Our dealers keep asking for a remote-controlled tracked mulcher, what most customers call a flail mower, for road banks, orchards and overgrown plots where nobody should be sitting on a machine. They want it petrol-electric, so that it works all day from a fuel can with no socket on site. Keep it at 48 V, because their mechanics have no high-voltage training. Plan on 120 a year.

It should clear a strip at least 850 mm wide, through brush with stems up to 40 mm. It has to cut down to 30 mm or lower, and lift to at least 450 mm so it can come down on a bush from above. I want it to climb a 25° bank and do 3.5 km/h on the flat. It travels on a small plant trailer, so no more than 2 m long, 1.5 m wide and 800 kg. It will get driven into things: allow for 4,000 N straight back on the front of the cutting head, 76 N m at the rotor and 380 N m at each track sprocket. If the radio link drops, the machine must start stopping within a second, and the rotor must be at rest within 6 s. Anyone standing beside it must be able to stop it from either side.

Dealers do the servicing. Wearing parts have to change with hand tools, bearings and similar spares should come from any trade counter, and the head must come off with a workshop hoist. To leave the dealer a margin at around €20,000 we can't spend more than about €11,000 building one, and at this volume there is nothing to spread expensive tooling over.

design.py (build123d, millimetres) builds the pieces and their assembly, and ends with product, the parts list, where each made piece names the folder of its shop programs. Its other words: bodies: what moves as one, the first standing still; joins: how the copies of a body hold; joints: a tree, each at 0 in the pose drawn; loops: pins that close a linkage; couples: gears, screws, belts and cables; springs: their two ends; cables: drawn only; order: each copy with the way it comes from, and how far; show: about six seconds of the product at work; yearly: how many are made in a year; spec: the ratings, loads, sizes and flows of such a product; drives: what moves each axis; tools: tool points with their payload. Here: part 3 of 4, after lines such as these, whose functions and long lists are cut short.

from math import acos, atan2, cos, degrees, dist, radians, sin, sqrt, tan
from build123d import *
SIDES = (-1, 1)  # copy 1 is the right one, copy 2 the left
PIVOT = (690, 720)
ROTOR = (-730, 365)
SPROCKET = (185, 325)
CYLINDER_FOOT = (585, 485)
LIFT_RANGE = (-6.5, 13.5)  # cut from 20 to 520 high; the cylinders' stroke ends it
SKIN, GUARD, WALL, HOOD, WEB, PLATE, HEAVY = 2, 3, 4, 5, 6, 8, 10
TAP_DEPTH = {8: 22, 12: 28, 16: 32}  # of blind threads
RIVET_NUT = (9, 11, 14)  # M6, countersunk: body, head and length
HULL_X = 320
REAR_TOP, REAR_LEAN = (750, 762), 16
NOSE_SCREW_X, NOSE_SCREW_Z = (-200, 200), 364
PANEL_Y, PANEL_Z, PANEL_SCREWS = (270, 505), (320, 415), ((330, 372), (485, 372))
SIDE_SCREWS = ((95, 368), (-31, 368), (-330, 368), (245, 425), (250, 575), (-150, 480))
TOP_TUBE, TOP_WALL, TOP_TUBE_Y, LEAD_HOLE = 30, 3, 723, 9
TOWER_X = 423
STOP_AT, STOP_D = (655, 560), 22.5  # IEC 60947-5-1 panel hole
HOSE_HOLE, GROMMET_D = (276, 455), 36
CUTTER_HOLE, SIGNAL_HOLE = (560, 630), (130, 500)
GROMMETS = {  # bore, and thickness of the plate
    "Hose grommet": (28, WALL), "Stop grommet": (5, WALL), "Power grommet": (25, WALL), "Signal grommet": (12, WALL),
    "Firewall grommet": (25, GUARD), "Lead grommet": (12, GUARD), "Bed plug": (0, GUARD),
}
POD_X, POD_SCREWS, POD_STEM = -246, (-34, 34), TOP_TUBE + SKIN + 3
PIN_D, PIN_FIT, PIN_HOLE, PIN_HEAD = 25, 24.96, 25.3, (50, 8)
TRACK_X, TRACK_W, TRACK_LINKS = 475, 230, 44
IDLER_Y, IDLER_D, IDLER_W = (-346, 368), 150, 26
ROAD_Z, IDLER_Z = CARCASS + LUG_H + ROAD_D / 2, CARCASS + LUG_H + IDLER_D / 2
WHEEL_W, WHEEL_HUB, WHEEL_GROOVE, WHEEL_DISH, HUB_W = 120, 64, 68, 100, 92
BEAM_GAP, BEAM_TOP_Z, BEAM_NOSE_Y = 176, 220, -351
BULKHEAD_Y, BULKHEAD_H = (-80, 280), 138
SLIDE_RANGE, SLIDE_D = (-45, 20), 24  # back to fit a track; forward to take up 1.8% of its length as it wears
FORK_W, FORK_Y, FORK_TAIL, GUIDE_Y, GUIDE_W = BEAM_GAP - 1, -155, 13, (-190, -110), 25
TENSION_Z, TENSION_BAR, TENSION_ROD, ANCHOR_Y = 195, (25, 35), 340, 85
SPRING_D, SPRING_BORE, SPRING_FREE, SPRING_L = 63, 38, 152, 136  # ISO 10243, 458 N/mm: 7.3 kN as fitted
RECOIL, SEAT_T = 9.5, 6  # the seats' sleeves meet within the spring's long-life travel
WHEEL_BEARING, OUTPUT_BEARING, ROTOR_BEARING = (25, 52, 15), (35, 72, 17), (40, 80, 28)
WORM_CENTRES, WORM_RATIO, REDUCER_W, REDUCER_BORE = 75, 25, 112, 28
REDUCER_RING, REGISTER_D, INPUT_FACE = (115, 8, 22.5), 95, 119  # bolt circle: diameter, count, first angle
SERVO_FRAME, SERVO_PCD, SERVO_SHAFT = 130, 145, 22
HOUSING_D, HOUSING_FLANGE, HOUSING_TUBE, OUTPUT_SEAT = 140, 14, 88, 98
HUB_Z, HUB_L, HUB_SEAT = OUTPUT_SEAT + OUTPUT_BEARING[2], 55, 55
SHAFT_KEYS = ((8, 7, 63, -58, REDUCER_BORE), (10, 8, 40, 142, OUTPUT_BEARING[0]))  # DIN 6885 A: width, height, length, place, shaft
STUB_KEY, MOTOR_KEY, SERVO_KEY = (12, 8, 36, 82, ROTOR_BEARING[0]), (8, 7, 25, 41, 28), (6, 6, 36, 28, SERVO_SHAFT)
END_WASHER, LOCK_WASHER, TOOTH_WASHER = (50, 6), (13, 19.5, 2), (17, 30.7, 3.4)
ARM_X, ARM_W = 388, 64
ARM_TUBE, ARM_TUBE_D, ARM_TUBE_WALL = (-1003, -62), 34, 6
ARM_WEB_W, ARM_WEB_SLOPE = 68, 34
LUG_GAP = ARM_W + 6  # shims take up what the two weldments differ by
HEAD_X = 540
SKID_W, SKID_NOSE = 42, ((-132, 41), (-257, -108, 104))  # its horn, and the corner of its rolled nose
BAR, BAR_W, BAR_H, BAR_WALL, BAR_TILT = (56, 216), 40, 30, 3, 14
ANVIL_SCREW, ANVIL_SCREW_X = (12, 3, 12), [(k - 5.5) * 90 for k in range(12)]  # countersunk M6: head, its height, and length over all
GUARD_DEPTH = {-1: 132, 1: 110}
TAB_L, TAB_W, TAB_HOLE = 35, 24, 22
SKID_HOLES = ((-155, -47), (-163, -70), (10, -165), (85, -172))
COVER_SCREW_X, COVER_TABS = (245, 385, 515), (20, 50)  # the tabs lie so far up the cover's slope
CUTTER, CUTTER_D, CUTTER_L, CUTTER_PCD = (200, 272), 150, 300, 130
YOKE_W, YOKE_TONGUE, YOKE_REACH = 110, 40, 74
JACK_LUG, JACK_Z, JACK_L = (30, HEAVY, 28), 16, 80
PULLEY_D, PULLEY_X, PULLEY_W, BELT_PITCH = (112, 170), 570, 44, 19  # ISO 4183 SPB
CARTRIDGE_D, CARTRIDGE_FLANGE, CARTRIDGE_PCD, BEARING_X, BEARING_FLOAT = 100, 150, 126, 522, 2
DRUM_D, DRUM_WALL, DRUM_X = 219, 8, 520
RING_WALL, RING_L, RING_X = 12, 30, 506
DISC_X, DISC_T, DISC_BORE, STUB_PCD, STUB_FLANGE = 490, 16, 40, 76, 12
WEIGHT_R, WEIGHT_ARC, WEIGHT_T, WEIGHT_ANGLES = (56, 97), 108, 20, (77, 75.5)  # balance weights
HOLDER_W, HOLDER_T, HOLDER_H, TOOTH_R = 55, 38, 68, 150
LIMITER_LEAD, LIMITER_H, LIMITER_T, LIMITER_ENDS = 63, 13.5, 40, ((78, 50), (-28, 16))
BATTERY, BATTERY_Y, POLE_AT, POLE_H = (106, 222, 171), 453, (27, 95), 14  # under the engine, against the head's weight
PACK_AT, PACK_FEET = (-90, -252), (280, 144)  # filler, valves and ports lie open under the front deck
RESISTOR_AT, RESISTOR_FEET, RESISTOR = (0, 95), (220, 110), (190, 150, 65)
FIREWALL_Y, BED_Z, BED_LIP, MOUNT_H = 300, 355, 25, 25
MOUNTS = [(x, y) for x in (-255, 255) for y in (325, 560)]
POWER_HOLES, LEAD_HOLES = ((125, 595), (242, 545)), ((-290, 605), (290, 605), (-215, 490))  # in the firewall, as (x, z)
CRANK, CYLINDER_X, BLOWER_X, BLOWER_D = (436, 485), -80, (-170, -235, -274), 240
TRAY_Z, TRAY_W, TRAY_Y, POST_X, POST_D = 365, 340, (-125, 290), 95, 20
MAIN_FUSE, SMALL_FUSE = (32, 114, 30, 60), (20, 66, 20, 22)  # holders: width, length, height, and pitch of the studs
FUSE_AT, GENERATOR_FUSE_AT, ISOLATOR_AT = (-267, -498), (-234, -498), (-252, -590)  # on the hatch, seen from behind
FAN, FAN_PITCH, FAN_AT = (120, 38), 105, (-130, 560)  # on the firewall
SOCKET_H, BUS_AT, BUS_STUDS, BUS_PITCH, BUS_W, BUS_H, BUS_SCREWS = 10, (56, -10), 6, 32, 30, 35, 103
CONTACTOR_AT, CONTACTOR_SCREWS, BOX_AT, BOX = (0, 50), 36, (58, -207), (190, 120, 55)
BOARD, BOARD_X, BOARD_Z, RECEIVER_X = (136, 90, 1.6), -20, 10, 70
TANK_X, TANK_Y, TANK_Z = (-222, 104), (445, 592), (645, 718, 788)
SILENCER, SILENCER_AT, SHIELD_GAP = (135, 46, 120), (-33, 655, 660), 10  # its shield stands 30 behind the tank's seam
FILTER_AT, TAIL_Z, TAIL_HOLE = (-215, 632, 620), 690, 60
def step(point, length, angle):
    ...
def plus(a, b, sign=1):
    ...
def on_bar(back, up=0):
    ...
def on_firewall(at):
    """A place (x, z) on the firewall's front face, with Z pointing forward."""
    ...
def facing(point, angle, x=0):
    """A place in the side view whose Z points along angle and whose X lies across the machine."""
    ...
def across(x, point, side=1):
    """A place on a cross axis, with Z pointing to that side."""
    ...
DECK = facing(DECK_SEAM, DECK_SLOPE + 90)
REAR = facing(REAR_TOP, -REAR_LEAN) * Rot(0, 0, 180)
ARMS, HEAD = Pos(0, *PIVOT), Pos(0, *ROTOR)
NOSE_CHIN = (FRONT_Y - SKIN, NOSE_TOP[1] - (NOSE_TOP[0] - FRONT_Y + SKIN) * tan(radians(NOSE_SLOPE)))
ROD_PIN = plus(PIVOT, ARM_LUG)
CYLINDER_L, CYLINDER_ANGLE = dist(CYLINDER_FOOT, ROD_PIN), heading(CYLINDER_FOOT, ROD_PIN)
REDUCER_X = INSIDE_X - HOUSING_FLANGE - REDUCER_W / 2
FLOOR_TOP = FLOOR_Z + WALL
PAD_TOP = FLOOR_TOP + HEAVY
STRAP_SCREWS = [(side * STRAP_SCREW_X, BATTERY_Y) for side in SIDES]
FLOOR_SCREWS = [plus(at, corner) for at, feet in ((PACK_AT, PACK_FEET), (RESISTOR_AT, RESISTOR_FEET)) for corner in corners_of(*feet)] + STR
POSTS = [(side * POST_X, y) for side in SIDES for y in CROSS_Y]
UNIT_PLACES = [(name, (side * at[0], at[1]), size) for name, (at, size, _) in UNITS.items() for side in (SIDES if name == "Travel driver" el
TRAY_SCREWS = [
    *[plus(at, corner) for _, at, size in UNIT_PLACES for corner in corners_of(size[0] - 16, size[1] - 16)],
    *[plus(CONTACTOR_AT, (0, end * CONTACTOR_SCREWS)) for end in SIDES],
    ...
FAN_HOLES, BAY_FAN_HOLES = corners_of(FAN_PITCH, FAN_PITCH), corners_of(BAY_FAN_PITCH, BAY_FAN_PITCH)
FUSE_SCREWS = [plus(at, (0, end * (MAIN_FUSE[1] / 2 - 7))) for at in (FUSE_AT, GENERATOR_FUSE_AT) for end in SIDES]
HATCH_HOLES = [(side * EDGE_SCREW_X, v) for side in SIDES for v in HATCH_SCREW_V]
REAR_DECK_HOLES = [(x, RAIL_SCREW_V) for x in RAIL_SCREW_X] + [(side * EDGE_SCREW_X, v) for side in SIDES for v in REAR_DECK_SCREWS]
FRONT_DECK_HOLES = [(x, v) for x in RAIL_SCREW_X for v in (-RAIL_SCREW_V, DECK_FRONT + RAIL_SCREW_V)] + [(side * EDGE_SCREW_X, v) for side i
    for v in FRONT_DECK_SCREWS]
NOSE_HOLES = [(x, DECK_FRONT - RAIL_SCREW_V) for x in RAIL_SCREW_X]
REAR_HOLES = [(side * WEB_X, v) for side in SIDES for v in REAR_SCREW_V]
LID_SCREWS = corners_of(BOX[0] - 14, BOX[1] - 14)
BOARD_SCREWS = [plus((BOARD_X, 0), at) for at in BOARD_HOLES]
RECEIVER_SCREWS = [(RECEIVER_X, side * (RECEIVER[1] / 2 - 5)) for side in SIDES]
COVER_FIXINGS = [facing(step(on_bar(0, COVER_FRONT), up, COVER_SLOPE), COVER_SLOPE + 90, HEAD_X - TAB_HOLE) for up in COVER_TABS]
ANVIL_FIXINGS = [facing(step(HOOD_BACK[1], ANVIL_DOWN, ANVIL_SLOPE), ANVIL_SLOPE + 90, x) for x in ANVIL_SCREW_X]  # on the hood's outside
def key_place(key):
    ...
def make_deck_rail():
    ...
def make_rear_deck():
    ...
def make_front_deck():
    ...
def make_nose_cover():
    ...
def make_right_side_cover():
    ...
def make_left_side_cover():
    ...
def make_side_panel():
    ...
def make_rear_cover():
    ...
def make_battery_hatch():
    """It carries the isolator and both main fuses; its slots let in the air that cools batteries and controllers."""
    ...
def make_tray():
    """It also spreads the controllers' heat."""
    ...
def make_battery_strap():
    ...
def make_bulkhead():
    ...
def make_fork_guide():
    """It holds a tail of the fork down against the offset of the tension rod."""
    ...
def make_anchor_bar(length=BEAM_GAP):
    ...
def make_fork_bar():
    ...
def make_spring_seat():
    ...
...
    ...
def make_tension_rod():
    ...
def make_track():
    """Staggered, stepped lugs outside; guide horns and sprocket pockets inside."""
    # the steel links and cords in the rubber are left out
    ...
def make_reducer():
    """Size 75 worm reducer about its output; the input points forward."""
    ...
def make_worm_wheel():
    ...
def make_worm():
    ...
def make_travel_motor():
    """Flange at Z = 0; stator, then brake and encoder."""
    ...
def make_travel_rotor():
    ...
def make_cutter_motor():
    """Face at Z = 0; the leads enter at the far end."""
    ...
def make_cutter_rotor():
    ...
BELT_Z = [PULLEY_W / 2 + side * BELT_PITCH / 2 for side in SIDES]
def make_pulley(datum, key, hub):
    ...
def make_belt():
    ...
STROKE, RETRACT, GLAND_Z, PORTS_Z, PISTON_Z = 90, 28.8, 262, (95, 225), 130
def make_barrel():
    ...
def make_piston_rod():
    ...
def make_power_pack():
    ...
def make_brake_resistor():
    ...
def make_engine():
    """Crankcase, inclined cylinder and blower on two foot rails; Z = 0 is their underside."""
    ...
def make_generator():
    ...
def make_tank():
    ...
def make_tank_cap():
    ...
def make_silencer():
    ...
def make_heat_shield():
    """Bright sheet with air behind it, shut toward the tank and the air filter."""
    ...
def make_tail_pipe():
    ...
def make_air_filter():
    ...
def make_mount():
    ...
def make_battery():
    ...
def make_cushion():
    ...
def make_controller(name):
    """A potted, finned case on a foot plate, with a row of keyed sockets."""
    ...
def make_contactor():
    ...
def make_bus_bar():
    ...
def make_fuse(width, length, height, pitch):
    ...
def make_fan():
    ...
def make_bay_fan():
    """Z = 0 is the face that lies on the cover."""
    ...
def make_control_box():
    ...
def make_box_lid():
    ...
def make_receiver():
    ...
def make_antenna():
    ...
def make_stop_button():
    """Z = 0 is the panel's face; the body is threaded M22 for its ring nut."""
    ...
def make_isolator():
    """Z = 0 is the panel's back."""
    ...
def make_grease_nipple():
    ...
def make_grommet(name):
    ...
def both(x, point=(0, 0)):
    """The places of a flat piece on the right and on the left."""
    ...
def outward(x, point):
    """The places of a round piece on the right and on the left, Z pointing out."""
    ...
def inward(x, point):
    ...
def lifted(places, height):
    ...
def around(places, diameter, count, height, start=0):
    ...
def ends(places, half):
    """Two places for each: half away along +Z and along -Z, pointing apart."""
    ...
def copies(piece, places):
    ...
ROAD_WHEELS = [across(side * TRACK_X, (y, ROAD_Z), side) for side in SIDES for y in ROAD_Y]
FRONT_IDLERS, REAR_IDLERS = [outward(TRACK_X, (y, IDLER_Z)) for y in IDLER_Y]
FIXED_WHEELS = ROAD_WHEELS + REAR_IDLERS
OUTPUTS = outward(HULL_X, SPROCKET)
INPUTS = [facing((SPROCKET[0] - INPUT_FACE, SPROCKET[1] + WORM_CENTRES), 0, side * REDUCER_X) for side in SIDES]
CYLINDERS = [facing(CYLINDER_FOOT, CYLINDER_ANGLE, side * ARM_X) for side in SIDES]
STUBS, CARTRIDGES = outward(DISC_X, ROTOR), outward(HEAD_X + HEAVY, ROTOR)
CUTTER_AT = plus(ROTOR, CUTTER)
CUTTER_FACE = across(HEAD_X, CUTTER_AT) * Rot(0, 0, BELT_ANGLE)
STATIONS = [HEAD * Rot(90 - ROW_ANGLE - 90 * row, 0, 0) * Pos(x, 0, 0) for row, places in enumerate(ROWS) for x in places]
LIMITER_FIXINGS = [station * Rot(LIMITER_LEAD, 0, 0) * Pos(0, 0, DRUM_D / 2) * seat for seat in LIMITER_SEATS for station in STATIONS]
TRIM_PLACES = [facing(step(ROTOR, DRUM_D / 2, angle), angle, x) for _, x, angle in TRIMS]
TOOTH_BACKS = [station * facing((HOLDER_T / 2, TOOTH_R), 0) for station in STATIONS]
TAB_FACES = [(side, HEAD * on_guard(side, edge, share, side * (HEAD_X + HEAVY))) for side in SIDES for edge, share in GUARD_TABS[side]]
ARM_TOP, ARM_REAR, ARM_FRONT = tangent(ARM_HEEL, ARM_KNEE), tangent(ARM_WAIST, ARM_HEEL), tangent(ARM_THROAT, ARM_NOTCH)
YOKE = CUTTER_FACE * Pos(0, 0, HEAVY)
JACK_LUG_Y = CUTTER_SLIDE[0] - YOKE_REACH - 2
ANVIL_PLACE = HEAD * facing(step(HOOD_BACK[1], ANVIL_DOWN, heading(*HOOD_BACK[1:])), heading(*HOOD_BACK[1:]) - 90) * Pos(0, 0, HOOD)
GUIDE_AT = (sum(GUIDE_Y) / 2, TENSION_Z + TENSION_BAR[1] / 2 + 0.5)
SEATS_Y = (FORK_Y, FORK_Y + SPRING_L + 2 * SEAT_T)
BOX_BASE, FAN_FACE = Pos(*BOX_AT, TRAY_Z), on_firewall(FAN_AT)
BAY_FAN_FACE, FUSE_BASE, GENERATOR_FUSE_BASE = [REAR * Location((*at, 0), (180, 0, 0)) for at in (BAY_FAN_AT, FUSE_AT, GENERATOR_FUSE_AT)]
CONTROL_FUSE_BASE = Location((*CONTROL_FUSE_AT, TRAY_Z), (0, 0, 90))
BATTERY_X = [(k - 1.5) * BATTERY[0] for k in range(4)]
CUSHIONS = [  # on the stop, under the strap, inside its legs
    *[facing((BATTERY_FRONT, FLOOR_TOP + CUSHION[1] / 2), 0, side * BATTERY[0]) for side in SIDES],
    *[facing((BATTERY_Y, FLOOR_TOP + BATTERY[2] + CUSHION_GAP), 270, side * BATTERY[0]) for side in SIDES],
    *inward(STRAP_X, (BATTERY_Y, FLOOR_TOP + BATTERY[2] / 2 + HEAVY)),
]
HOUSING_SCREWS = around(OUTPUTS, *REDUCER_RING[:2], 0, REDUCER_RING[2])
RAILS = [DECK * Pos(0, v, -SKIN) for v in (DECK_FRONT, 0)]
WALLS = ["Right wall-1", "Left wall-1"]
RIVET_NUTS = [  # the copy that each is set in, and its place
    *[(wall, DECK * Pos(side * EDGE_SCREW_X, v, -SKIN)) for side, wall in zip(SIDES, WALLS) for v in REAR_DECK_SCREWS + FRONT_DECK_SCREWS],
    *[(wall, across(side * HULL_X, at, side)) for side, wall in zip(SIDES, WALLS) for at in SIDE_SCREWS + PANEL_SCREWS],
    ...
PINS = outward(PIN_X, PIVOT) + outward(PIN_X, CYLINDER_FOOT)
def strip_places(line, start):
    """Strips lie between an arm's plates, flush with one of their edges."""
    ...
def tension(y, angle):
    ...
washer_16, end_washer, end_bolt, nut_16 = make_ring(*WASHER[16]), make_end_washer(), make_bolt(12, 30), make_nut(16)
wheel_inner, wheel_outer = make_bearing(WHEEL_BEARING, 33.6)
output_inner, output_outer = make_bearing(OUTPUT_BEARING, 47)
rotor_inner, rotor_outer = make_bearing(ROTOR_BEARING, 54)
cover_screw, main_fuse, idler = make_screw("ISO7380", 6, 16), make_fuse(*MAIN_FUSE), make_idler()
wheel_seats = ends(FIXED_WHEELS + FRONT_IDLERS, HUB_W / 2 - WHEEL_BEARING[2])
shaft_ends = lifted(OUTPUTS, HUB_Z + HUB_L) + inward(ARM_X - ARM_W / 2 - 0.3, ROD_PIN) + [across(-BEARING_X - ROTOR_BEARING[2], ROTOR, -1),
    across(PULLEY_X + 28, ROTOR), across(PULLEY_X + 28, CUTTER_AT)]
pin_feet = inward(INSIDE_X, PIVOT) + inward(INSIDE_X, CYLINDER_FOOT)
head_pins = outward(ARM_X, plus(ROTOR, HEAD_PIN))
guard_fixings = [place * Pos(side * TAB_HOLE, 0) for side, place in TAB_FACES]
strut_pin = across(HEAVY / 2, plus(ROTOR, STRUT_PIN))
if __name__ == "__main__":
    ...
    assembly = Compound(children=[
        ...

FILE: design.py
        *copies(make_bulkhead(), [place for y in BULKHEAD_Y for place in both(TRACK_X, (y, BEAM_TOP_Z))]),  # Bulkhead
        *copies(make_fork_guide(), [place for side in SIDES for place in both(TRACK_X + side * (BEAM_GAP - GUIDE_W) / 2, GUIDE_AT)]),  # Fork guide
        *copies(make_anchor_bar(), both(TRACK_X, (ANCHOR_Y, TENSION_Z))),  # Anchor bar
        *copies(make_rivet_nut(), [place for _, place in RIVET_NUTS]),  # Rivet nut
        # running gear
        *copies(make_road_wheel(), ROAD_WHEELS),  # Road wheel
        *copies(idler, REAR_IDLERS + FRONT_IDLERS),  # Idler
        *copies(make_axle(), FIXED_WHEELS),  # Axle
        *copies(make_idler_axle(), FRONT_IDLERS),  # Idler axle
        *copies(wheel_inner, wheel_seats),  # Wheel bearing inner
        *copies(wheel_outer, wheel_seats),  # Wheel bearing outer
        *copies(make_wheel_spacer(), ends(FIXED_WHEELS, HUB_W / 2)),  # Wheel spacer
        *copies(make_idler_spacer(), ends(FRONT_IDLERS, HUB_W / 2)),  # Idler spacer
        *copies(washer_16, ends(FIXED_WHEELS, BEAM_GAP / 2 + WEB) + ends(FRONT_IDLERS, FORK_W / 2 + WEB + 1)),  # Axle washer
        *copies(make_bolt(16, 35), ends(FIXED_WHEELS, BEAM_GAP / 2 + WEB + 3)),  # Axle bolt
        *copies(make_bolt(16, 40), ends(FRONT_IDLERS, FORK_W / 2 + WEB + 4)),  # Idler bolt
        *copies(make_slide_bush(), ends(FRONT_IDLERS, FORK_W / 2)),  # Slide bush
        *copies(make_fork_leg(), [place for side in SIDES for place in both(TRACK_X + side * (FORK_W - WEB) / 2, (IDLER_Y[0], IDLER_Z))]),  # Fork leg
        *copies(make_fork_bar(), both(TRACK_X, (FORK_Y - TENSION_BAR[0] / 2, TENSION_Z))),  # Fork bar
        *copies(make_tension_rod(), tension(FORK_Y - TENSION_BAR[0] - 18, 180)),  # Tension rod
        *copies(make_spring_seat(), tension(SEATS_Y[0], 0) + tension(SEATS_Y[1], 180)),  # Spring seat
        *copies(make_ring(SPRING_BORE, SPRING_D - 1, SPRING_L), tension(FORK_Y + SEAT_T, 0)),  # Recoil spring
        *copies(nut_16, tension(FORK_Y - TENSION_BAR[0], 180) + tension(SEATS_Y[1], 0)),  # Fork nut
        *copies(nut_16, tension(ANCHOR_Y - TENSION_BAR[0] / 2, 180) + tension(ANCHOR_Y + TENSION_BAR[0] / 2, 0)),  # Tension nut
        *copies(make_track(), both(TRACK_X)),  # Track
        # travel drives
        *copies(make_reducer(), both(REDUCER_X, SPROCKET)),  # Reducer
        *copies(make_worm_wheel(), outward(REDUCER_X, SPROCKET)),  # Worm wheel
        *copies(make_worm(), INPUTS),  # Worm
        *copies(make_travel_motor(), INPUTS),  # Travel motor
        *copies(make_travel_rotor(), INPUTS),  # Travel rotor
        *copies(make_key(SERVO_KEY), [place * key_place(SERVO_KEY) for place in INPUTS]),  # Worm key
        *copies(make_screw("ISO4762", 8, 25), [place * Rot(180, 0, 0) for place in around(INPUTS, SERVO_PCD, 4, -12, 45)]),  # Travel motor screw
        *copies(make_screw("ISO4762", 8, 30), HOUSING_SCREWS),  # Housing screw
        *copies(make_sprocket_shaft(), OUTPUTS),  # Sprocket shaft
        *copies(make_key(SHAFT_KEYS[0]), [place * key_place(SHAFT_KEYS[0]) for place in OUTPUTS]),  # Reducer key
        *copies(make_key(SHAFT_KEYS[1]), [place * key_place(SHAFT_KEYS[1]) for place in OUTPUTS]),  # Sprocket key
        *copies(output_inner, lifted(OUTPUTS, OUTPUT_SEAT)),  # Output bearing inner
        *copies(output_outer, lifted(OUTPUTS, OUTPUT_SEAT)),  # Output bearing outer
        *copies(make_circlip(75, 72), lifted(OUTPUTS, HUB_Z)),  # Output circlip
        *copies(make_sprocket_hub(), lifted(OUTPUTS, HUB_Z)),  # Sprocket hub
        *copies(make_sprocket(), outward(TRACK_X, SPROCKET)),  # Sprocket
        *copies(end_washer, shaft_ends),  # End washer
        *copies(make_ring(*LOCK_WASHER), lifted(shaft_ends, END_WASHER[1])),  # Lock washer
        *copies(end_bolt, lifted(shaft_ends, END_WASHER[1] + LOCK_WASHER[2])),  # End bolt
        # lift
        *copies(make_inner_arm_plate(), both(ARM_X - (ARM_W - PLATE) / 2, PIVOT)),  # Inner arm plate
        *copies(make_outer_arm_plate(), both(ARM_X + (ARM_W - PLATE) / 2, PIVOT)),  # Outer arm plate
        *copies(make_top_strip(), strip_places(ARM_TOP, 0)),  # Top strip
        *copies(make_under_strip(), strip_places(ARM_FRONT, 10) + strip_places(ARM_REAR, 60)),  # Under strip
        *copies(make_arm_boss(), outward(ARM_X, PIVOT)),  # Arm boss
        *copies(make_arm_bush(), ends(outward(ARM_X, PIVOT), ARM_W / 2)),  # Arm bush
        *copies(make_tip_boss(), head_pins),  # Tip boss
        ARMS * Pos(0, *ARM_TUBE) * make_arm_tube(),  # Arm tube-1
        *copies(make_arm_web(), [ARMS * facing(ARM_TUBE, 90 + ARM_WEB_SLOPE, side * (ARM_X - ARM_W / 2 + HEAVY / 2) / 2) * Pos(0, -ARM_TUBE_D / 2)
                                 for side in SIDES]),  # Arm web
        ARMS * make_strut(),  # Strut-1
        *copies(make_pivot_pin(), PINS),  # Pivot pin
        *copies(make_grease_nipple(), lifted(PINS, PIN_HEAD[1])),  # Grease nipple
        *copies(make_ring(*WASHER[12]), pin_feet),  # Pin washer
        *copies(end_bolt, lifted(pin_feet, WASHER[12][2])),  # Pin bolt
        *copies(make_rod_pin(), outward(ARM_X + ARM_W / 2, ROD_PIN)),  # Rod pin
        *copies(make_barrel(), CYLINDERS),  # Cylinder barrel
        *copies(make_piston_rod(), CYLINDERS),  # Piston rod
        # head
        HEAD * Pos(-HEAD_X - HEAVY / 2, 0, 0) * make_right_head_plate(),  # Right head plate-1
        HEAD * Pos(HEAD_X + HEAVY / 2, 0, 0) * make_left_head_plate(),  # Left head plate-1
        HEAD * make_hood(),  # Hood-1
        ANVIL_PLACE * make_anvil(),  # Anvil-1
        *copies(make_anvil_screw(), [HEAD * place for place in ANVIL_FIXINGS]),  # Anvil screw
        HEAD * facing(on_bar(BAR_W / 2, BAR_H / 2), 90 - BAR_TILT) * make_front_bar(),  # Front bar-1
        *copies(make_skid(), both(HEAD_X + HEAVY + SKID_W / 2, ROTOR)),  # Skid
        *copies(make_skid_cheek(), both(HEAD_X + HEAVY + HOOD / 2, ROTOR)),  # Skid cheek
        *copies(make_bolt(10, 16), [HEAD * across(side * (HEAD_X + HEAVY + HOOD), at, side) for side in SIDES for at in SKID_HOLES]),  # Skid bolt
        *copies(make_head_lug(), both(ARM_X - (LUG_GAP + HEAVY) / 2, ROTOR) + both(ARM_X + (LUG_GAP + HEAVY) / 2, ROTOR)),  # Head lug
        HEAD * Pos(HEAVY, 0, 0) * make_strut_lug(),  # Strut lug-1
        HEAD * facing(on_bar(BAR_W / 2, BAR_H), 90 - BAR_TILT) * make_lifting_eye(),  # Lifting eye-1
        *copies(make_guard_tab(), [place * Location((0, 0, -GUARD), (0, 0, 90 - 90 * side)) for side, place in TAB_FACES]
                + [HEAD * place * Location((TAB_HOLE, 0, 0), (0, 0, 180)) for place in COVER_FIXINGS]),  # Guard tab
        *copies(make_ring(*WASHER[20]), ends(head_pins, ARM_W / 2)),  # Head shim
        *copies(make_ring(*WASHER[20]), lifted(head_pins, LUG_GAP / 2 + HEAVY)),  # Head washer
        *copies(make_bolt(20, 120), ends(head_pins, LUG_GAP / 2 + HEAVY)[1::2]),  # Head bolt
        *copies(make_nut(20, locking=True), lifted(head_pins, LUG_GAP / 2 + HEAVY + WASHER[20][2])),  # Head nut
        ends([strut_pin], HEAVY)[1] * make_bolt(16, 45),  # Strut bolt-1
        ends([strut_pin], HEAVY)[0] * make_nut(16, locking=True),  # Strut nut-1
        HEAD * Pos(-HEAD_X - HEAVY, 0, 0) * make_bearing_guard_front(),  # Bearing guard front-1
        HEAD * Pos(-HEAD_X - HEAVY, 0, 0) * make_bearing_guard_rear(),  # Bearing guard rear-1
        HEAD * Pos(-HEAD_X - HEAVY - GUARD_DEPTH[-1] - GUARD / 2, 0, 0) * make_bearing_guard_face(),  # Bearing guard face-1
        HEAD * Pos(HEAD_X + HEAVY, 0, 0) * make_belt_guard_front(),  # Belt guard front-1
        HEAD * Pos(HEAD_X + HEAVY, 0, 0) * make_belt_guard_rear(),  # Belt guard rear-1
        HEAD * Pos(HEAD_X + HEAVY + GUARD_DEPTH[1] + GUARD / 2, 0, 0) * make_belt_guard_face(),  # Belt guard face-1
        *copies(make_ring(8.4, 24, 2), guard_fixings),  # Guard washer
        *copies(make_screw("ISO7380", 8, 16), lifted(guard_fixings, 2)),  # Guard screw
        HEAD * make_motor_cover(),  # Motor cover-1
        *copies(make_screw("ISO7380", 8, 12), [HEAD * place for place in lifted(COVER_FIXINGS, GUARD)]),  # Cover top screw
        *copies(cover_screw, [HEAD * facing(on_bar(-GUARD, BAR_H / 2), 180 - BAR_TILT, x) for x in COVER_SCREW_X]),  # Motor cover screw
        # rotor and its drive
        HEAD * make_drum(),  # Drum-1
        *copies(make_drum_disc(), STUBS),  # Drum disc
        *copies(make_balance_weight(), [HEAD * Rot(angle, 0, 0) * across(side * DISC_X, (0, 0), side) * Rot(0, 0, -90 * side - WEIGHT_ARC / 2)
                                        for side, angle in zip(SIDES, WEIGHT_ANGLES)]),  # Balance weight
        TRIM_PLACES[0] * make_trim_weight(),  # Trim weight-1
        TRIM_PLACES[1] * make_short_trim_weight(),  # Short trim weight-1
        *copies(make_wrap_ring(), outward(RING_X, ROTOR)),  # Wrap ring
        *copies(make_holder(), lifted(STATIONS, DRUM_D / 2)),  # Holder
        *copies(make_limiter(), lifted([station * Rot(LIMITER_LEAD, 0, 0) for station in STATIONS], DRUM_D / 2)),  # Limiter
        *copies(make_screw("ISO4762", 8, 16), LIMITER_FIXINGS),  # Limiter screw
        *copies(make_tooth(), [station * facing((-HOLDER_T / 2, TOOTH_R), 180) for station in STATIONS]),  # Tooth
        *copies(make_ring(*TOOTH_WASHER), TOOTH_BACKS),  # Tooth washer
        *copies(make_bolt(16, 65), lifted(TOOTH_BACKS, TOOTH_WASHER[2])),  # Tooth bolt
        STUBS[0] * make_idle_stub(),  # Idle stub-1
        STUBS[1] * make_drive_stub(),  # Drive stub-1
        *copies(make_screw("ISO4762", 10, 30), around(STUBS, STUB_PCD, 6, STUB_FLANGE)),  # Stub screw
        CARTRIDGES[0] * make_floating_cartridge(),  # Floating cartridge-1
        CARTRIDGES[1] * make_cartridge(),  # Cartridge-1
        *copies(make_bolt(10, 20), around(CARTRIDGES, CARTRIDGE_PCD, 6, HEAVY)),  # Cartridge bolt
        *copies(rotor_inner, outward(BEARING_X, ROTOR)),  # Rotor bearing inner
        *copies(rotor_outer, outward(BEARING_X, ROTOR)),  # Rotor bearing outer
        across(BEARING_X + ROTOR_BEARING[2], ROTOR) * make_circlip(83.5, 80),  # Rotor circlip-1
        STUBS[1] * key_place(STUB_KEY) * make_key(STUB_KEY),  # Stub key-1
        across(PULLEY_X, ROTOR) * make_pulley(PULLEY_D[1], STUB_KEY, PULLEY_X - BEARING_X - ROTOR_BEARING[2]),  # Rotor pulley-1
        CUTTER_FACE * make_cutter_motor(),  # Cutter motor-1
        CUTTER_FACE * make_cutter_rotor(),  # Cutter rotor-1
        CUTTER_FACE * key_place(MOTOR_KEY) * make_key(MOTOR_KEY),  # Motor key-1
        CUTTER_FACE * Pos(0, 0, PULLEY_X - HEAD_X) * make_pulley(PULLEY_D[0], MOTOR_KEY, 5),  # Motor pulley-1
        YOKE * make_motor_yoke(),  # Motor yoke-1
        *copies(make_screw("ISO4762", 8, 30), around([YOKE], CUTTER_PCD, 4, WALL, 45)),  # Motor bolt
        YOKE * Pos(0, JACK_LUG_Y) * make_jack_lug(),  # Jack lug-1
        YOKE * facing((-YOKE_REACH - JACK_L, JACK_Z), 180) * make_bolt(10, JACK_L),  # Jack screw-1
        YOKE * facing((JACK_LUG_Y - JACK_LUG[1], JACK_Z), 180) * make_nut(10),  # Jack nut-1
        *copies(make_belt(), [Pos(PULLEY_X + x, *ROTOR) for x in BELT_Z]),  # Belt

        # power
        Pos(*PACK_AT, PAD_TOP) * make_power_pack(),  # Power pack-1
        Pos(*RESISTOR_AT, PAD_TOP) * make_brake_resistor(),  # Brake resistor-1
        *copies(make_bolt(8, 16), [Pos(*at, PAD_TOP + foot) for at, foot in zip(FLOOR_SCREWS, [5] * 8 + [GUARD] * 2)]),  # Floor bolt
        *copies(make_battery(), [Pos(x, BATTERY_Y, FLOOR_TOP) for x in BATTERY_X]),  # Battery
        Pos(0, BATTERY_Y, PAD_TOP) * make_battery_strap(),  # Battery strap-1
        *copies(make_cushion(), CUSHIONS),  # Battery cushion
        *copies(make_mount(), [Pos(*at, BED_Z) for at in MOUNTS]),  # Engine mount
        *copies(make_nut(8, locking=True), [facing((y, BED_Z - GUARD), 270, x) for x, y in MOUNTS]),  # Mount nut
        Pos(0, 0, BED_Z + MOUNT_H) * make_engine(),  # Engine-1
        across(25, CRANK) * make_generator(),  # Generator-1
        Pos(sum(TANK_X) / 2, sum(TANK_Y) / 2, TANK_Z[0]) * make_tank(),  # Tank-1
        Pos(30, TANK_Y[1] - 52, TANK_Z[2]) * make_tank_cap(),  # Tank cap-1
        Pos(*SILENCER_AT) * make_silencer(),  # Silencer-1
        Pos(*SILENCER_AT) * Pos(0, 0, -SHIELD_GAP) * make_heat_shield(),  # Heat shield-1
        facing((SILENCER_AT[1] + SILENCER[1] / 2, TAIL_Z), 0, SILENCER_AT[0]) * make_tail_pipe(),  # Tail pipe-1
        Pos(*FILTER_AT) * make_air_filter(),  # Air filter-1
        *copies(make_bolt(8, 16), [Pos(*at, BED_Z + MOUNT_H + 6) for at in MOUNTS]),  # Mounting bolt
        # controls
        Pos(0, 0, TRAY_Z) * make_tray(),  # Tray-1
        *copies(make_screw("ISO4762", 8, 16), [Pos(*at, TRAY_Z) for at in POSTS]),  # Post screw
        Pos(*UNIT_PLACES[0][1], TRAY_Z) * make_controller("Cutter controller"),  # Cutter controller-1
        Pos(*UNIT_PLACES[1][1], TRAY_Z) * make_controller("Generator controller"),  # Generator controller-1
        *copies(make_controller("Travel driver"), [Pos(*unit[1], TRAY_Z) for unit in UNIT_PLACES[2:4]]),  # Travel driver
        Pos(*UNIT_PLACES[4][1], TRAY_Z) * make_controller("Converter"),  # Converter-1
        Pos(*CONTACTOR_AT, TRAY_Z) * make_contactor(),  # Contactor-1
        CONTROL_FUSE_BASE * make_fuse(*SMALL_FUSE),  # Control fuse-1
        Pos(-BUS_AT[0], BUS_AT[1], TRAY_Z) * make_bus_bar(),  # Bus bar-1
        Pos(*BUS_AT, TRAY_Z) * make_bus_bar(),  # Fuse bar-1
        BOX_BASE * make_control_box(),  # Control box-1
        *copies(make_screw("ISO4762", 5, 12), [Pos(*at, TRAY_Z + 6) for at in TRAY_SCREWS]),  # Tray screw
        FUSE_BASE * main_fuse,  # Fuse-1
        GENERATOR_FUSE_BASE * main_fuse,  # Generator fuse-1
        *copies(make_screw("ISO4762", 5, 16), [REAR * Location((*at, -6), (180, 0, 0)) for at in FUSE_SCREWS]),  # Fuse screw
        *copies(make_nut(5, locking=True), [REAR * Pos(*at, SKIN) for at in FUSE_SCREWS]),  # Fuse nut
        FAN_FACE * make_fan(),  # Fan-1
        *copies(make_screw("ISO4762", 4, 50), [FAN_FACE * Pos(*at, FAN[1]) for at in FAN_HOLES]),  # Fan screw
        *copies(make_nut(4, locking=True), [FAN_FACE * Location((*at, -GUARD), (180, 0, 0)) for at in FAN_HOLES]),  # Fan nut
        BAY_FAN_FACE * make_bay_fan(),  # Bay fan-1
        *copies(make_screw("ISO7380", 6, 20), [BAY_FAN_FACE * Location((*at, -SKIN), (180, 0, 0)) for at in BAY_FAN_HOLES]),  # Bay fan screw
        *copies(make_nut(6, locking=True), [BAY_FAN_FACE * Pos(*at, 6) for at in BAY_FAN_HOLES]),  # Bay fan nut
        BOX_BASE * Pos(BOARD_X, 0, BOARD_Z) * make_logic_board(),  # Logic board-1
        BOX_BASE * Pos(RECEIVER_X, 0, BOARD_Z) * make_receiver(),  # Receiver-1
        *copies(make_screw("ISO7045", 3, 8), [BOX_BASE * Pos(*at, BOARD_Z + BOARD[2]) for at in BOARD_SCREWS]
                + [BOX_BASE * Pos(*at, BOARD_Z + 2) for at in RECEIVER_SCREWS]),  # Board screw
        BOX_BASE * Pos(0, 0, BOX[2]) * make_box_lid(),  # Box lid-1
        *copies(make_screw("ISO7045", 4, 12), [BOX_BASE * Pos(*at, BOX[2] + 4) for at in LID_SCREWS]),  # Lid screw
        *copies(make_stop_button(), outward(TOWER_X + PLATE, STOP_AT)),  # Stop button
        REAR * Pos(*ISOLATOR_AT) * make_isolator(),  # Isolator-1
        *copies(make_ring(22, 32, 6), inward(TOWER_X, STOP_AT) + [REAR * Pos(*ISOLATOR_AT, SKIN)]),  # Switch nut
        *copies(make_grommet("Hose grommet"), outward(HULL_X, HOSE_HOLE)),  # Hose grommet
        *copies(make_grommet("Stop grommet"), outward(HULL_X, STOP_AT)),  # Stop grommet
        across(HULL_X, CUTTER_HOLE) * make_grommet("Power grommet"),  # Power grommet-1
        across(HULL_X, SIGNAL_HOLE) * make_grommet("Signal grommet"),  # Signal grommet-1
        *copies(make_grommet("Firewall grommet"), map(on_firewall, POWER_HOLES)),  # Firewall grommet
        *copies(make_grommet("Lead grommet"), map(on_firewall, LEAD_HOLES)),  # Lead grommet
        *copies(make_grommet("Bed plug"), [Pos(*at, BED_Z) for at in STRAP_SCREWS]),  # Bed plug
        # covers
        *copies(make_deck_rail(), RAILS),  # Deck rail
        DECK * make_rear_deck(),  # Rear deck-1
        DECK * make_front_deck(),  # Front deck-1
        make_nose_cover(),  # Nose cover-1
        Pos(-HULL_X - SKIN / 2, 0, 0) * make_right_side_cover(),  # Right side cover-1
        Pos(HULL_X + SKIN / 2, 0, 0) * make_left_side_cover(),  # Left side cover-1
        *copies(make_side_panel(), both(HULL_X + SKIN / 2)),  # Side panel
        make_rear_cover(),  # Rear cover-1
        REAR * make_battery_hatch(),  # Battery hatch-1
        *copies(cover_screw, [REAR * Pos(*at, SKIN) for at in HATCH_HOLES]),  # Hatch screw
        Pos(POD_X, TOP_TUBE_Y, REAR_TOP[1] + SKIN) * make_antenna(),  # Antenna-1
        *copies(make_screw("ISO7380", 6, 25), [Pos(POD_X + x, TOP_TUBE_Y, REAR_TOP[1] + SKIN + 10) for x in POD_SCREWS]),  # Antenna screw
        *copies(cover_screw, [DECK * Pos(*at) for at in REAR_DECK_HOLES + FRONT_DECK_HOLES + NOSE_HOLES]),  # Deck screw
        *copies(cover_screw, [facing((NOSE_CHIN[0], NOSE_SCREW_Z), 180, x) for x in NOSE_SCREW_X]),  # Nose screw
        *copies(cover_screw, [across(side * (HULL_X + SKIN), at, side) for side in SIDES for at in SIDE_SCREWS + PANEL_SCREWS]),  # Side screw
        *copies(make_screw("ISO7380", 6, 10), [REAR * Pos(*at, SKIN) for at in REAR_HOLES]),  # Rear screw
        Pos(-POD_X, TOP_TUBE_Y, REAR_TOP[1] + SKIN) * cover_screw,  # Rear top screw-1
    ])


# ---------------------------------------------------------------- the product
YELLOW, BLACK, GREY, ZINC = "#f7cd12 paint", "#26272a paint", "#6f6b66 paint", "zinc steel"
S235, S355, C45, CHROME_MOLY = "mild steel S235", "structural steel S355", "steel C45", "alloy steel 42CrMo4"
TEETH = len(STATIONS)
X, Y, Z = (1, 0, 0), (0, 1, 0), (0, 0, 1)


def made(material, finish, *names):
    return {name: {"folder": name.lower().replace(" ", "_"), "material": material, "finish": finish} for name in names}


def standard(title, *names, **more):
    return {name: {"bought": title, **more} for name in names}


def unit(title, finish, grams, **more):
    return {"bought": title, "finish": finish, "grams": grams, **more}


def tapped(thread, depth, places):
    pitch = {3: 0.5, 4: 0.7, 6: 1, 8: 1.25, 10: 1.5, 12: 1.75, 22: 1.5, 30: 1.5}[thread]
    return [{"male": False, "d": thread, "pitch": pitch, "from": tuple(place.position), "to": tuple((place * Pos(0, 0, -depth)).position)}
            for place in places]


def stud(thread, pitch, length):
    return [{"male": True, "d": thread, "pitch": pitch, "from": (0, 0, 0), "to": (0, 0, -length)}]


def n(name, *numbers):
    return [f"{name}-{k}" for k in numbers or (1,)]


def each(name, count, first=1):
    return n(name, *range(first, first + count))


def share(name, count, k):
    """The k-th lot of count copies."""
    return each(name, count, (k - 1) * count + 1)


def join(how, firsts, seconds):
    return [[a, b, how] for a in firsts for b in seconds]


def pairs(how, firsts, seconds):
    return [[a, b, how] for a, b in zip(firsts, seconds)]


REDUCER = "worm reducer NMRV075 25:1, sealed, hollow output 28"
SERVO = "servo motor 130 frame 48 V 3 kW 3000 rpm 9.5 N m, with encoder and spring-applied brake"
CUTTER_MOTOR = "permanent-magnet motor 48 V 10 kW 3600 rpm 26.5 N m, with encoder, IP65"
CYLINDER = "hydraulic cylinder 50/28 x 90, double acting, 160 bar, with a hose-burst valve in the cap port"
EXTENDER = "range extender: 459 cc petrol engine with 48 V 9 kW starter-generator, tank, shielded silencer and air filter"
WHEEL_RACE, ROTOR_RACE = "sealed ball bearing 6205-2RS 25 x 52 x 15", "sealed spherical roller bearing 22208-2RS 40 x 80 x 28"
ENCLOSURE = "flanged enclosure 190 x 120 x 59, IP65, with gasket and a split, clamping cable entry strip"
STOP, ISOLATOR = "emergency stop button M22, normally closed, 12 V 5 A", "battery isolator M22, 48 V 500 A"

PIECES = {
    **made(S235, BLACK, "Belly", "Right wall", "Left wall", "Cross tube", "Top tube", "Deck rail", "Rail tab", "Floor pad", "Engine bed", "Tray post",
           "Battery stop", "Tower web", "Tower gusset", "Pin boss", "Bulkhead", "Fork guide", "Battery strap", "Intake collar"),
    **made(S355, GREY, "Tower", "Beam plate", "Inner beam plate"),  # a masked second coat on the black hull; each lists one coat
    **made(S355, BLACK, "Output housing", "Anchor bar", "Fork bar", "Fork leg", "Sprocket", "Sprocket hub", "Drum", "Drum disc", "Balance weight",
           "Wrap ring", "Holder", "Limiter", "Trim weight", "Short trim weight"),
    **made("wear steel 450 HB", YELLOW, "Anvil"),
    **made(C45, BLACK, "Road wheel", "Idler", "Cartridge", "Floating cartridge"),
    **made(C45, ZINC, "Axle", "Idler axle", "Slide bush", "Spring seat", "Pivot pin", "Rod pin"),
    **made(CHROME_MOLY, ZINC, "Sprocket shaft", "Idle stub", "Drive stub"),
    **made(CHROME_MOLY, "blackened steel", "Tooth"),
    **made(S235, ZINC, "End washer", "Wheel spacer", "Idler spacer", "Motor yoke"),
    **made("aluminium 5052-H32", "aluminium", "Tray"),
    **made("phosphor bronze", "phosphor bronze", "Arm bush"),
    **made(S355, YELLOW, "Inner arm plate", "Outer arm plate", "Top strip", "Under strip", "Arm boss", "Tip boss", "Arm tube", "Arm web", "Strut",
           "Right head plate", "Left head plate", "Head lug", "Strut lug", "Lifting eye", "Skid", "Skid cheek", "Jack lug"),
    **made(S235, YELLOW, "Hood", "Front bar", "Guard tab", "Bearing guard front", "Bearing guard rear", "Bearing guard face", "Belt guard front",
           "Belt guard rear", "Belt guard face", "Motor cover", "Rear deck", "Front deck", "Nose cover", "Right side cover", "Left side cover",
           "Side panel", "Rear cover", "Battery hatch"),
    **made("FR4", "green plastic", "Logic board"),
    # Steel screws are class 8.8, the teeth's, the stubs' and the cutter motor's 10.9.
    # Those with no locking washer or nut go in with medium thread locker.
    **standard("ISO7089 M12", "Pin washer"), **standard("ISO7089 M16", "Axle washer"),
    **standard("ISO7089 M20", "Head washer", "Head shim"),
    **standard("ISO4017 M8x16", "Floor bolt", "Mounting bolt"), **standard("ISO4017 M10x20", "Cartridge bolt"),
    **standard("ISO4017 M10x16", "Skid bolt"), **standard("ISO4017 M10x80", "Jack screw"), **standard("ISO4032 M10", "Jack nut"),
    **standard("ISO4017 M12x30", "End bolt", "Pin bolt"), **standard("ISO4017 M16x35", "Axle bolt"), **standard("ISO4017 M16x40", "Idler bolt"),
    **standard("ISO4017 M16x45", "Strut bolt"),
    **standard("ISO4017 M16x65", "Tooth bolt"), **standard("ISO4017 M20x120", "Head bolt"),
    **standard("ISO4032 M16", "Fork nut", "Tension nut"), **standard("ISO7040 M16", "Strut nut"), **standard("ISO7040 M20", "Head nut"),
    **standard("ROD M16x340", "Tension rod"),
    **standard("ISO7040 M8", "Mount nut"), **standard("ISO7040 M6", "Bay fan nut"), **standard("ISO7040 M5", "Fuse nut"),
    **standard("ISO10511 M4", "Fan nut"),
    **standard("ISO4762 M5x12", "Tray screw"), **standard("ISO4762 M5x16", "Fuse screw"), **standard("ISO4762 M8x16", "Post screw", "Limiter screw"),
    **standard("ISO4762 M8x25", "Travel motor screw"),
    **standard("ISO4762 M8x30", "Housing screw", "Motor bolt"), **standard("ISO4762 M10x30", "Stub screw"),
    **standard("ISO7380 M8x16", "Guard screw", finish="blackened steel"), **standard("ISO7380 M8x12", "Cover top screw", finish="blackened steel"),
    **standard("ISO7380 M6x16", "Motor cover screw", "Deck screw", "Nose screw", "Side screw", "Rear top screw", "Hatch screw",
               finish="blackened steel"),
    **standard("ISO7380 M6x20", "Bay fan screw", finish="blackened steel"),
    **standard("ISO7380 M6x10", "Rear screw", finish="blackened steel"), **standard("ISO7380 M6x25", "Antenna screw", finish="blackened steel"),
    **standard("ISO7045 M3x8", "Board screw"), **standard("ISO7045 M4x12", "Lid screw"), **standard("ISO4762 M4x50", "Fan screw"),
    "Rivet nut": unit("blind rivet nut M6, steel, countersunk, grip 3 to 4.5", ZINC, 4, threads=tapped(6, 8, [Pos(0, 0, 8 - RIVET_NUT[2])])),
    **{name: {"bought": f"parallel key DIN 6885 A {key[0]} x {key[1]} x {key[2]}", "finish": "steel"} for name, key in
       (("Worm key", SERVO_KEY), ("Reducer key", SHAFT_KEYS[0]), ("Sprocket key", SHAFT_KEYS[1]), ("Stub key", STUB_KEY), ("Motor key", MOTOR_KEY))},
    "Output circlip": unit("circlip DIN 472 72 x 2.5", "blackened steel", 17),
    "Rotor circlip": unit("circlip DIN 472 80 x 2.5", "blackened steel", 22),
    "Grease nipple": unit("grease nipple DIN 71412 A M8", ZINC, 6, threads=stud(8, 1.25, 6)),
    "Anvil screw": unit("countersunk socket screw ISO 10642 M6 x 12", "blackened steel", 3, threads=stud(6, 1, ANVIL_SCREW[2])),
    "Output bearing inner": unit("ball bearing 6207-2RS 35 x 72 x 17", "steel", 100),
    "Output bearing outer": unit("ball bearing 6207-2RS 35 x 72 x 17", "steel", 190),
    "Wheel bearing inner": unit(WHEEL_RACE, "steel", 45),
    "Wheel bearing outer": unit(WHEEL_RACE, "steel", 85),
    "Rotor bearing inner": unit(ROTOR_RACE, "steel", 220),
    "Rotor bearing outer": unit(ROTOR_RACE, "steel", 360),
    "Recoil spring": unit(f"die spring ISO 10243 {SPRING_D} x {SPRING_FREE}, extra heavy, 458 N/mm", "black paint", 1400, material="spring steel"),
    "Track": unit("rubber track 230 x 48 x 44 with steel links and cords", "#2b2b2e rubber", 23000, material="rubber NR"),
    "Reducer": unit(REDUCER, "aluminium", 5200, threads=tapped(8, 14, around(outward(REDUCER_W / 2, (0, 0)), *REDUCER_RING[:2], 0, REDUCER_RING[2]))
                    + tapped(8, 14, around([facing((-INPUT_FACE, WORM_CENTRES), 180)], SERVO_PCD, 4, 0, 45))),
    "Worm wheel": unit(REDUCER, "phosphor bronze", 2700),
    "Worm": unit(REDUCER, "steel", 1100),
    "Travel motor": unit(SERVO, "black paint", 8500),
    "Travel rotor": unit(SERVO, "steel", 3500),
    "Cutter motor": unit(CUTTER_MOTOR, "black paint", 15000, threads=tapped(8, 20, around([Location()], CUTTER_PCD, 4, 0, 45))),
    "Cutter rotor": unit(CUTTER_MOTOR, "steel", 8000, threads=tapped(12, TAP_DEPTH[12], [Pos(0, 0, PULLEY_X + 26 - HEAD_X)])),
    "Motor pulley": unit("V-belt pulley SPB 112, 2 grooves, bore 28 with keyway", "blackened steel", 1500),
    "Rotor pulley": unit("V-belt pulley SPB 170, 2 grooves, bore 40 with keyway", "blackened steel", 4000),
    "Belt": unit("cogged wedge belt XPB 1120, 16.3 x 13", "black rubber", 200, material="rubber CR"),
    "Cylinder barrel": unit(CYLINDER, "black paint", 3200),
    "Piston rod": unit(CYLINDER, "chrome", 1800),
    "Power pack": unit("hydraulic power pack 48 V 800 W, 100 bar, 2.5 l/min, with relay, 4/3 solenoid valve, pilot check valves and float valve",
                       "dark grey paint", 8500),
    "Engine": unit(EXTENDER, "dark grey paint", 30000),
    "Generator": unit(EXTENDER, "aluminium", 13000),
    "Tank": unit(EXTENDER, "#b4b3b9 paint", 1600),
    "Tank cap": unit(EXTENDER, "chrome", 100),
    "Silencer": unit(EXTENDER, ZINC, 1500, threads=tapped(30, 15, [facing((SILENCER[1] / 2, TAIL_Z - SILENCER_AT[2]), 0)])),
    "Heat shield": unit(EXTENDER, ZINC, 500),
    "Tail pipe": unit("screw-in spark arrester M30 x 1.5, 75 long", "steel", 150, threads=stud(30, 1.5, 12)),
    "Air filter": unit(EXTENDER, "black plastic", 400),
    "Engine mount": unit("anti-vibration mount 40 x 25, M8 stud and M8 socket", "black rubber", 75,
                         threads=stud(8, 1.25, 20) + tapped(8, 11, [Pos(0, 0, MOUNT_H)])),
    "Battery": unit("sealed lead-acid traction battery 12 V 38 Ah, front terminals", "black plastic", 11000),
    "Battery cushion": unit("self-adhesive closed-cell foam strip 25 x 6", "black foam", 3, material="foam"),
    "Cutter controller": unit("motor controller 48 V 550 A peak, brakes to rest when its enable drops, potted, IP67", "aluminium", 2600),
    "Generator controller": unit("starter-generator controller 48 V 200 A, potted, IP67", "aluminium", 1300),
    "Travel driver": unit("servo driver 48 V 150 A peak, with brake output, potted, IP67", "aluminium", 900),
    "Converter": unit("DC converter 48 V to 12 V 20 A, fused, potted, IP67", "aluminium", 400),
    "Contactor": unit("sealed contactor 48 V 500 A, coil 12 V, with precharge resistor", "black plastic", 430),
    "Bus bar": unit("insulated bus bar 600 A with six M8 studs", "black plastic", 420),
    "Fuse bar": unit("insulated distribution bar 600 A with six M8 studs and fuses 80 V: 2 x 300 A, 2 x 100 A, 30 A", "black plastic", 500),
    "Fuse": unit("bolt-down fuse 400 A 80 V in holder", "black plastic", 180),
    "Generator fuse": unit("bolt-down fuse 250 A 80 V in holder", "black plastic", 180),
    "Control fuse": unit("bolt-down fuse 10 A 80 V in holder", "black plastic", 40),
    "Brake resistor": unit("brake chopper with resistor 0.15 ohm, 60 kJ a stop, self-powered, cuts in at 58 V, IP65", "aluminium", 2800),
    "Fan": unit("fan 120 x 38, 12 V 12 W, 250 m3/h, IP68", "black plastic", 300),
    "Bay fan": unit("axial fan 255, 12 V 120 W, 1300 m3/h, IP68", "black plastic", 1300),
    "Control box": unit(ENCLOSURE, "light grey plastic", 260,
                        threads=tapped(4, 12, [Pos(*at, BOX[2]) for at in LID_SCREWS])
                        + tapped(3, 7, [Pos(*at, BOARD_Z) for at in BOARD_SCREWS + RECEIVER_SCREWS])),
    "Box lid": unit("lid of the " + ENCLOSURE, "light grey plastic", 90),
    "Receiver": unit("industrial radio receiver 2.4 GHz, 12 V, with serial output and a two-channel stop relay 5 A", "black plastic", 60),
    "Antenna": unit("low-profile antenna 2.4 GHz", "black plastic", 50),
    "Stop button": unit(STOP, "#c0281e plastic", 60, threads=stud(22, 1.5, 20)),
    "Isolator": unit(ISOLATOR, "#c0281e plastic", 280, threads=stud(22, 1.5, -14)),
    "Switch nut": unit("ring nut M22 x 1.5", "black plastic", 4, threads=tapped(22, 6, [Pos(0, 0, 6)])),
    **{name: unit(f"rubber grommet for a 36 hole in {thick} mm plate, " + (f"bore {bore}" if bore else "blind"), "black rubber", 8,
                  material="rubber EPDM") for name, (bore, thick) in GROMMETS.items()},
    "Guard washer": unit("large washer ISO 7093 M8", ZINC, 6),
    "Lock washer": unit("wedge-locking washer pair M12", ZINC, 3),
    "Tooth washer": unit("wedge-locking washer pair M16, wide", ZINC, 13),
}

# ---- bodies and joints
HAND = {1: "right", 2: "left"}
WHEELS = [(k, f"{HAND[(k + 2) // 3]} road wheel {(k - 1) % 3 + 1}", f"Road wheel-{k}", (k + 2) // 3) for k in range(1, 7)]
WHEELS += [(6 + k, f"{HAND[2 - k % 2]} {'rear' if k < 3 else 'front'} idler", f"Idler-{k}", 2 - k % 2) for k in range(1, 5)]
AXLES = each("Axle", 8) + each("Idler axle", 2)
ARM_FRAME = [*each("Inner arm plate", 2), *each("Outer arm plate", 2), *each("Top strip", 2), *each("Under strip", 4), *each("Arm boss", 2),
             *each("Tip boss", 2), "Arm tube-1", *each("Arm web", 2), "Strut-1"]
HEAD_PLATES, TRIM_WEIGHTS = ["Right head plate-1", "Left head plate-1"], ["Trim weight-1", "Short trim weight-1"]
GUARDS = [[f"{guard} guard {part}-1" for part in ("front", "rear", "face")] for guard in ("Bearing", "Belt")]
BODIES = {
    "frame": ["Belly-1"],
    "arms": [*ARM_FRAME, *each("Arm bush", 4), *each("Rod pin", 2), *n("End washer", 3, 4), *n("Lock washer", 3, 4), *n("End bolt", 3, 4),
             *HEAD_PLATES, "Hood-1", "Front bar-1", *each("Skid", 2), *each("Skid cheek", 2), *each("Skid bolt", 8), *each("Head lug", 4),
             "Anvil-1", *each("Anvil screw", len(ANVIL_SCREW_X)),
             "Strut lug-1", "Lifting eye-1", *each("Guard tab", 8), *each("Head shim", 4), *each("Head washer", 2), *each("Head bolt", 2),
             *each("Head nut", 2), "Strut bolt-1", "Strut nut-1", *GUARDS[0], *GUARDS[1],
             *each("Guard washer", 6), *each("Guard screw", 6), "Motor cover-1", *each("Motor cover screw", 3), *each("Cover top screw", 2),
             *each("Rivet nut", 3, len(RIVET_NUTS) - 2),
             "Floating cartridge-1", "Cartridge-1", *each("Cartridge bolt", 12), *each("Rotor bearing outer", 2),
             "Rotor circlip-1", "Cutter motor-1", "Motor yoke-1", *each("Motor bolt", 4), "Jack lug-1", "Jack screw-1", "Jack nut-1",
             *each("Belt", 2)],
    "rotor": ["Drum-1", *each("Drum disc", 2), *each("Balance weight", 2), *TRIM_WEIGHTS, *each("Wrap ring", 2),
              *[name for piece in ("Holder", "Limiter", "Tooth", "Tooth washer", "Tooth bolt") for name in each(piece, TEETH)],
              *each("Limiter screw", 2 * TEETH),
              "Idle stub-1", "Drive stub-1", *each("Stub screw", 12), *each("Rotor bearing inner", 2), "Stub key-1", "Rotor pulley-1",
              *n("End washer", 5, 6), *n("Lock washer", 5, 6), *n("End bolt", 5, 6)],
    "cutter shaft": ["Cutter rotor-1", "Motor key-1", "Motor pulley-1", "End washer-7", "Lock washer-7", "End bolt-7"],
    **{name: [wheel, *share("Wheel bearing outer", 2, k)] for k, name, wheel, _ in WHEELS},
}


def hinge(name, on, x, point, axis=X, **more):
    return {"name": name, "type": "hinge", "on": on, "moves": more.pop("moves", name), "at": (x, *point), "axis": axis, **more}


JOINTS = [
    hinge("lift", "frame", 0, PIVOT, (-1, 0, 0), moves="arms", range=LIFT_RANGE),
    hinge("rotor", "arms", 0, ROTOR),
    hinge("cutter shaft", "arms", HEAD_X, CUTTER_AT),
]
LOOPS, SPRINGS = [], []
COUPLES = [{"follows": "cutter shaft", "drive": "rotor", "between": ["Motor pulley-1", "Rotor pulley-1"], "belt": "Belt-1"}]
DRIVES = [
    # Both cylinders lift, at 100 bar on a lever of 243 to 257; the brake is the power pack's pilot check valves
    {"joint": "lift", "by": ["Cylinder barrel-1", "Piston rod-1"], "rated": 9000, "peak": 9500, "speed": 2.4, "brake": True},
    # 26.5 and 53 N m through the belts; braking at the peak takes the rotor's 1.5 kg m2 from 2370 rpm to rest in under 5 s
    {"joint": "rotor", "by": ["Cutter motor-1", "Cutter rotor-1"], "rated": 38, "peak": 76, "speed": 14230, "brake": False},
]
for k, side in enumerate(SIDES, 1):
    hand, track_x = HAND[k], side * TRACK_X
    BODIES |= {
        f"{hand} sprocket": [f"{name}-{k}"
                             for name in ("Sprocket", "Sprocket hub", "Sprocket shaft", "Sprocket key", "Reducer key", "Worm wheel",
                                          "Output bearing inner", "End washer", "Lock washer", "End bolt")],
        f"{hand} worm": [f"{name}-{k}" for name in ("Worm", "Worm key", "Travel rotor")],
        f"{hand} fork": [*n("Fork leg", k, k + 2), f"Fork bar-{k}", f"Idler axle-{k}", *share("Idler spacer", 2, k), f"Spring seat-{k}",
                         f"Recoil spring-{k}", *share("Slide bush", 2, k), *share("Idler bolt", 2, k), *share("Axle washer", 2, 8 + k),
                         *share("Wheel bearing inner", 2, 8 + k)],
        f"{hand} tension rod": [f"Tension rod-{k}", *n("Fork nut", k, k + 2), f"Spring seat-{k + 2}"],
        f"{hand} tension nuts": n("Tension nut", k, k + 2),  # the front one sets the track, and the rear one is then locked against it
        f"{hand} barrel": n("Cylinder barrel", k),
        f"{hand} rod": n("Piston rod", k),
    }
    JOINTS += [
        hinge(f"{hand} sprocket", "frame", track_x, SPROCKET),
        hinge(f"{hand} worm", "frame", side * REDUCER_X, plus(SPROCKET, (0, WORM_CENTRES)), Y),
        hinge(f"{hand} tension nuts", "frame", track_x, (ANCHOR_Y, TENSION_Z), Y, range=[180 * travel for travel in SLIDE_RANGE]),
        {"name": f"{hand} tension rod", "type": "slide", "on": "frame", "moves": f"{hand} tension rod", "at": (track_x, ANCHOR_Y, TENSION_Z),
         "axis": (0, -1, 0), "range": SLIDE_RANGE},
        {"name": f"{hand} fork", "type": "slide", "on": f"{hand} tension rod", "moves": f"{hand} fork", "at": (track_x, FORK_Y, TENSION_Z),
         "axis": (0, -1, 0), "range": (-RECOIL, 0)},
        hinge(f"{hand} barrel", "frame", side * ARM_X, CYLINDER_FOOT),
        {"name": f"{hand} rod", "type": "slide", "on": f"{hand} barrel", "moves": f"{hand} rod", "at": (side * ARM_X, *ROD_PIN),
         "axis": (0, *step((0, 0), 1, CYLINDER_ANGLE)),
         "range": (-RETRACT, STROKE - RETRACT)},
    ]
    LOOPS += [{"between": [f"{hand} rod", "arms"], "at": (side * ARM_X, *ROD_PIN), "axis": X}]
    SPRINGS += [{"copy": f"Recoil spring-{k}", "from": [f"{hand} fork", (track_x, SEATS_Y[0] + SEAT_T, TENSION_Z)],
                 "to": [f"{hand} tension rod", (track_x, SEATS_Y[1] - SEAT_T, TENSION_Z)]}]
    COUPLES += [
        {"follows": f"{hand} worm", "drive": f"{hand} sprocket", "ratio": WORM_RATIO, "between": [f"Worm-{k}", f"Worm wheel-{k}"], "unit": True},
        *[{"follows": f"{hand} tension rod", "drive": f"{hand} tension nuts", "ratio": 2 / 360, "between": [f"Tension rod-{k}", nut]}
          for nut in n("Tension nut", k, k + 2)],
    ]
    # The worm gear bears 190 up to half speed and 150 at full speed
    DRIVES += [{"joint": f"{hand} sprocket", "by": [f"Travel motor-{k}", f"Travel rotor-{k}"], "rated": 190, "peak": 380, "speed": 720,
                "brake": True}]
for (k, name, wheel, side), place in zip(WHEELS, FIXED_WHEELS + FRONT_IDLERS):
    JOINTS += [hinge(name, "frame" if k < 9 else f"{HAND[side]} fork", place.position.X, (place.position.Y, place.position.Z))]
    COUPLES += [{"follows": name, "drive": f"{HAND[side]} sprocket", "between": [wheel, f"Sprocket-{side}"], "belt": f"Track-{side}"}]

# ---- joins; welds are MIG fillets, made before coating
WALL_GROMMETS = [["Hose grommet-1", "Stop grommet-1"], ["Hose grommet-2", "Stop grommet-2", "Power grommet-1", "Signal grommet-1"]]
FIREWALL_GROMMETS = each("Firewall grommet", len(POWER_HOLES)) + each("Lead grommet", len(LEAD_HOLES))
JOINS = [
    *join("weld", WALLS, ["Belly-1", *each("Cross tube", 2), "Top tube-1", "Engine bed-1"]), ["Intake collar-1", WALLS[0], "weld"],
    *pairs("weld", each("Rail tab", 4), WALLS * 2), *join("weld", each("Floor pad", len(FLOOR_SCREWS)), ["Belly-1"]),
    *pairs("weld", each("Tray post", 4), each("Cross tube", 2) * 2), ["Battery stop-1", "Belly-1", "weld"],
    *pairs("weld", each("Tower web", 2), WALLS), *pairs("weld", each("Tower web", 2), each("Tower", 2)),
    *pairs("weld", each("Pin boss", 4), WALLS * 2),
    *[link for k in (1, 2) for link in join("weld", n("Tower gusset", k), [WALLS[k - 1], f"Tower-{k}", f"Tower web-{k}"])],
    *join("weld", each("Inner beam plate", 2), each("Cross tube", 2)),
    *[link for k in (1, 2) for link in join("weld", [f"Inner beam plate-{k}", f"Beam plate-{k}"],
                                            [*n("Bulkhead", k, k + 2), f"Anchor bar-{k}"])],
    *pairs("weld", each("Fork guide", 4), each("Inner beam plate", 2) + each("Beam plate", 2)),
    *pairs("weld", each("Fork leg", 4), each("Fork bar", 2) * 2),
    *[link for k in (1, 2) for link in join("weld", [f"Inner arm plate-{k}", f"Outer arm plate-{k}"],
                                            [f"Top strip-{k}", *n("Under strip", k, k + 2), f"Arm boss-{k}", f"Tip boss-{k}", "Arm tube-1"])],
    *join("weld", each("Arm web", 2), ["Strut-1"]), *pairs("weld", each("Arm web", 2), each("Inner arm plate", 2)), ["Strut-1", "Arm tube-1", "weld"],
    *join("weld", HEAD_PLATES, ["Hood-1", "Front bar-1"]), ["Hood-1", "Front bar-1", "weld"],
    *join("weld", ["Lifting eye-1", "Strut lug-1"], ["Front bar-1"]),
    *pairs("weld", each("Skid", 2), each("Skid cheek", 2)), *join("weld", [*each("Head lug", 4), "Strut lug-1"], ["Hood-1"]),
    *pairs("weld", each("Guard tab", 8), HEAD_PLATES[:1] * 3 + HEAD_PLATES[1:] * 5), ["Jack lug-1", HEAD_PLATES[1], "weld"],
    *[[guard[a], guard[b], "weld"] for guard in GUARDS for a, b in ((0, 1), (0, 2), (1, 2))],
    *join("weld", [*each("Drum disc", 2), *each("Wrap ring", 2), *each("Holder", TEETH), *TRIM_WEIGHTS], ["Drum-1"]),
    *pairs("weld", each("Balance weight", 2), each("Drum disc", 2)), *pairs("weld", each("Sprocket", 2), each("Sprocket hub", 2)),
    *[link for k in (1, 2) for link in join("press", share("Arm bush", 2, k), n("Arm boss", k))],
    *[link for k, _, wheel, _ in WHEELS for link in join("press", share("Wheel bearing outer", 2, k), [wheel])],
    *pairs("press", each("Output bearing inner", 2), each("Sprocket shaft", 2)),
    *pairs("press", each("Rotor bearing inner", 2), ["Idle stub-1", "Drive stub-1"]),
    # Circlips are drawn together with pliers and let go in their grooves
    *pairs("snap", each("Output circlip", 2), each("Output housing", 2)), ["Rotor circlip-1", "Cartridge-1", "snap"],
    *[link for wall, grommets in zip(WALLS, WALL_GROMMETS) for link in join("snap", grommets, [wall])],
    *join("snap", FIREWALL_GROMMETS + each("Bed plug", 2), ["Engine bed-1"]),
    *[[f"Rivet nut-{k}", host, "crimp"] for k, (host, _) in enumerate(RIVET_NUTS, 1)],  # set with a pulling tool after coating
    *pairs("glue", each("Battery cushion", 6), ["Battery stop-1"] * 2 + ["Battery strap-1"] * 4),  # by their own adhesive
]


# ---- order of assembly
def put(names, way=None, travel=60):
    names = [names] if isinstance(names, str) else list(names)
    return {"put": names, "from": tuple(way), "travel": travel} if way is not None else {"put": names}


def axis_of(place, sign=1):
    return tuple(round(sign * v, 6) for v in Plane(place).z_dir)


def group(name, steps, way=None, travel=60, path=None):
    return [{"group": name, "steps": steps}, {"put": ["@" + name], "path": path} if path else put("@" + name, way, travel)]


def wheel_steps(k, side):
    out, back = (side, 0, 0), (-side, 0, 0)
    rings = [[f"Wheel bearing inner-{j}", f"Wheel bearing outer-{j}"] for j in (2 * k - 1, 2 * k)]
    spacers = share("Wheel spacer", 2, k) if k < 9 else share("Idler spacer", 2, k - 8)
    return [put(WHEELS[k - 1][2]), put(rings[0], out, 20), put(AXLES[k - 1], back, 180), put(rings[1], back, 50), put(spacers[0], out, 35),
            put(spacers[1], back, 35)]


def rivet_nuts(*hosts):
    return [put(f"Rivet nut-{k}", axis_of(place), 20) for k, (host, place) in enumerate(RIVET_NUTS, 1) if host in hosts]
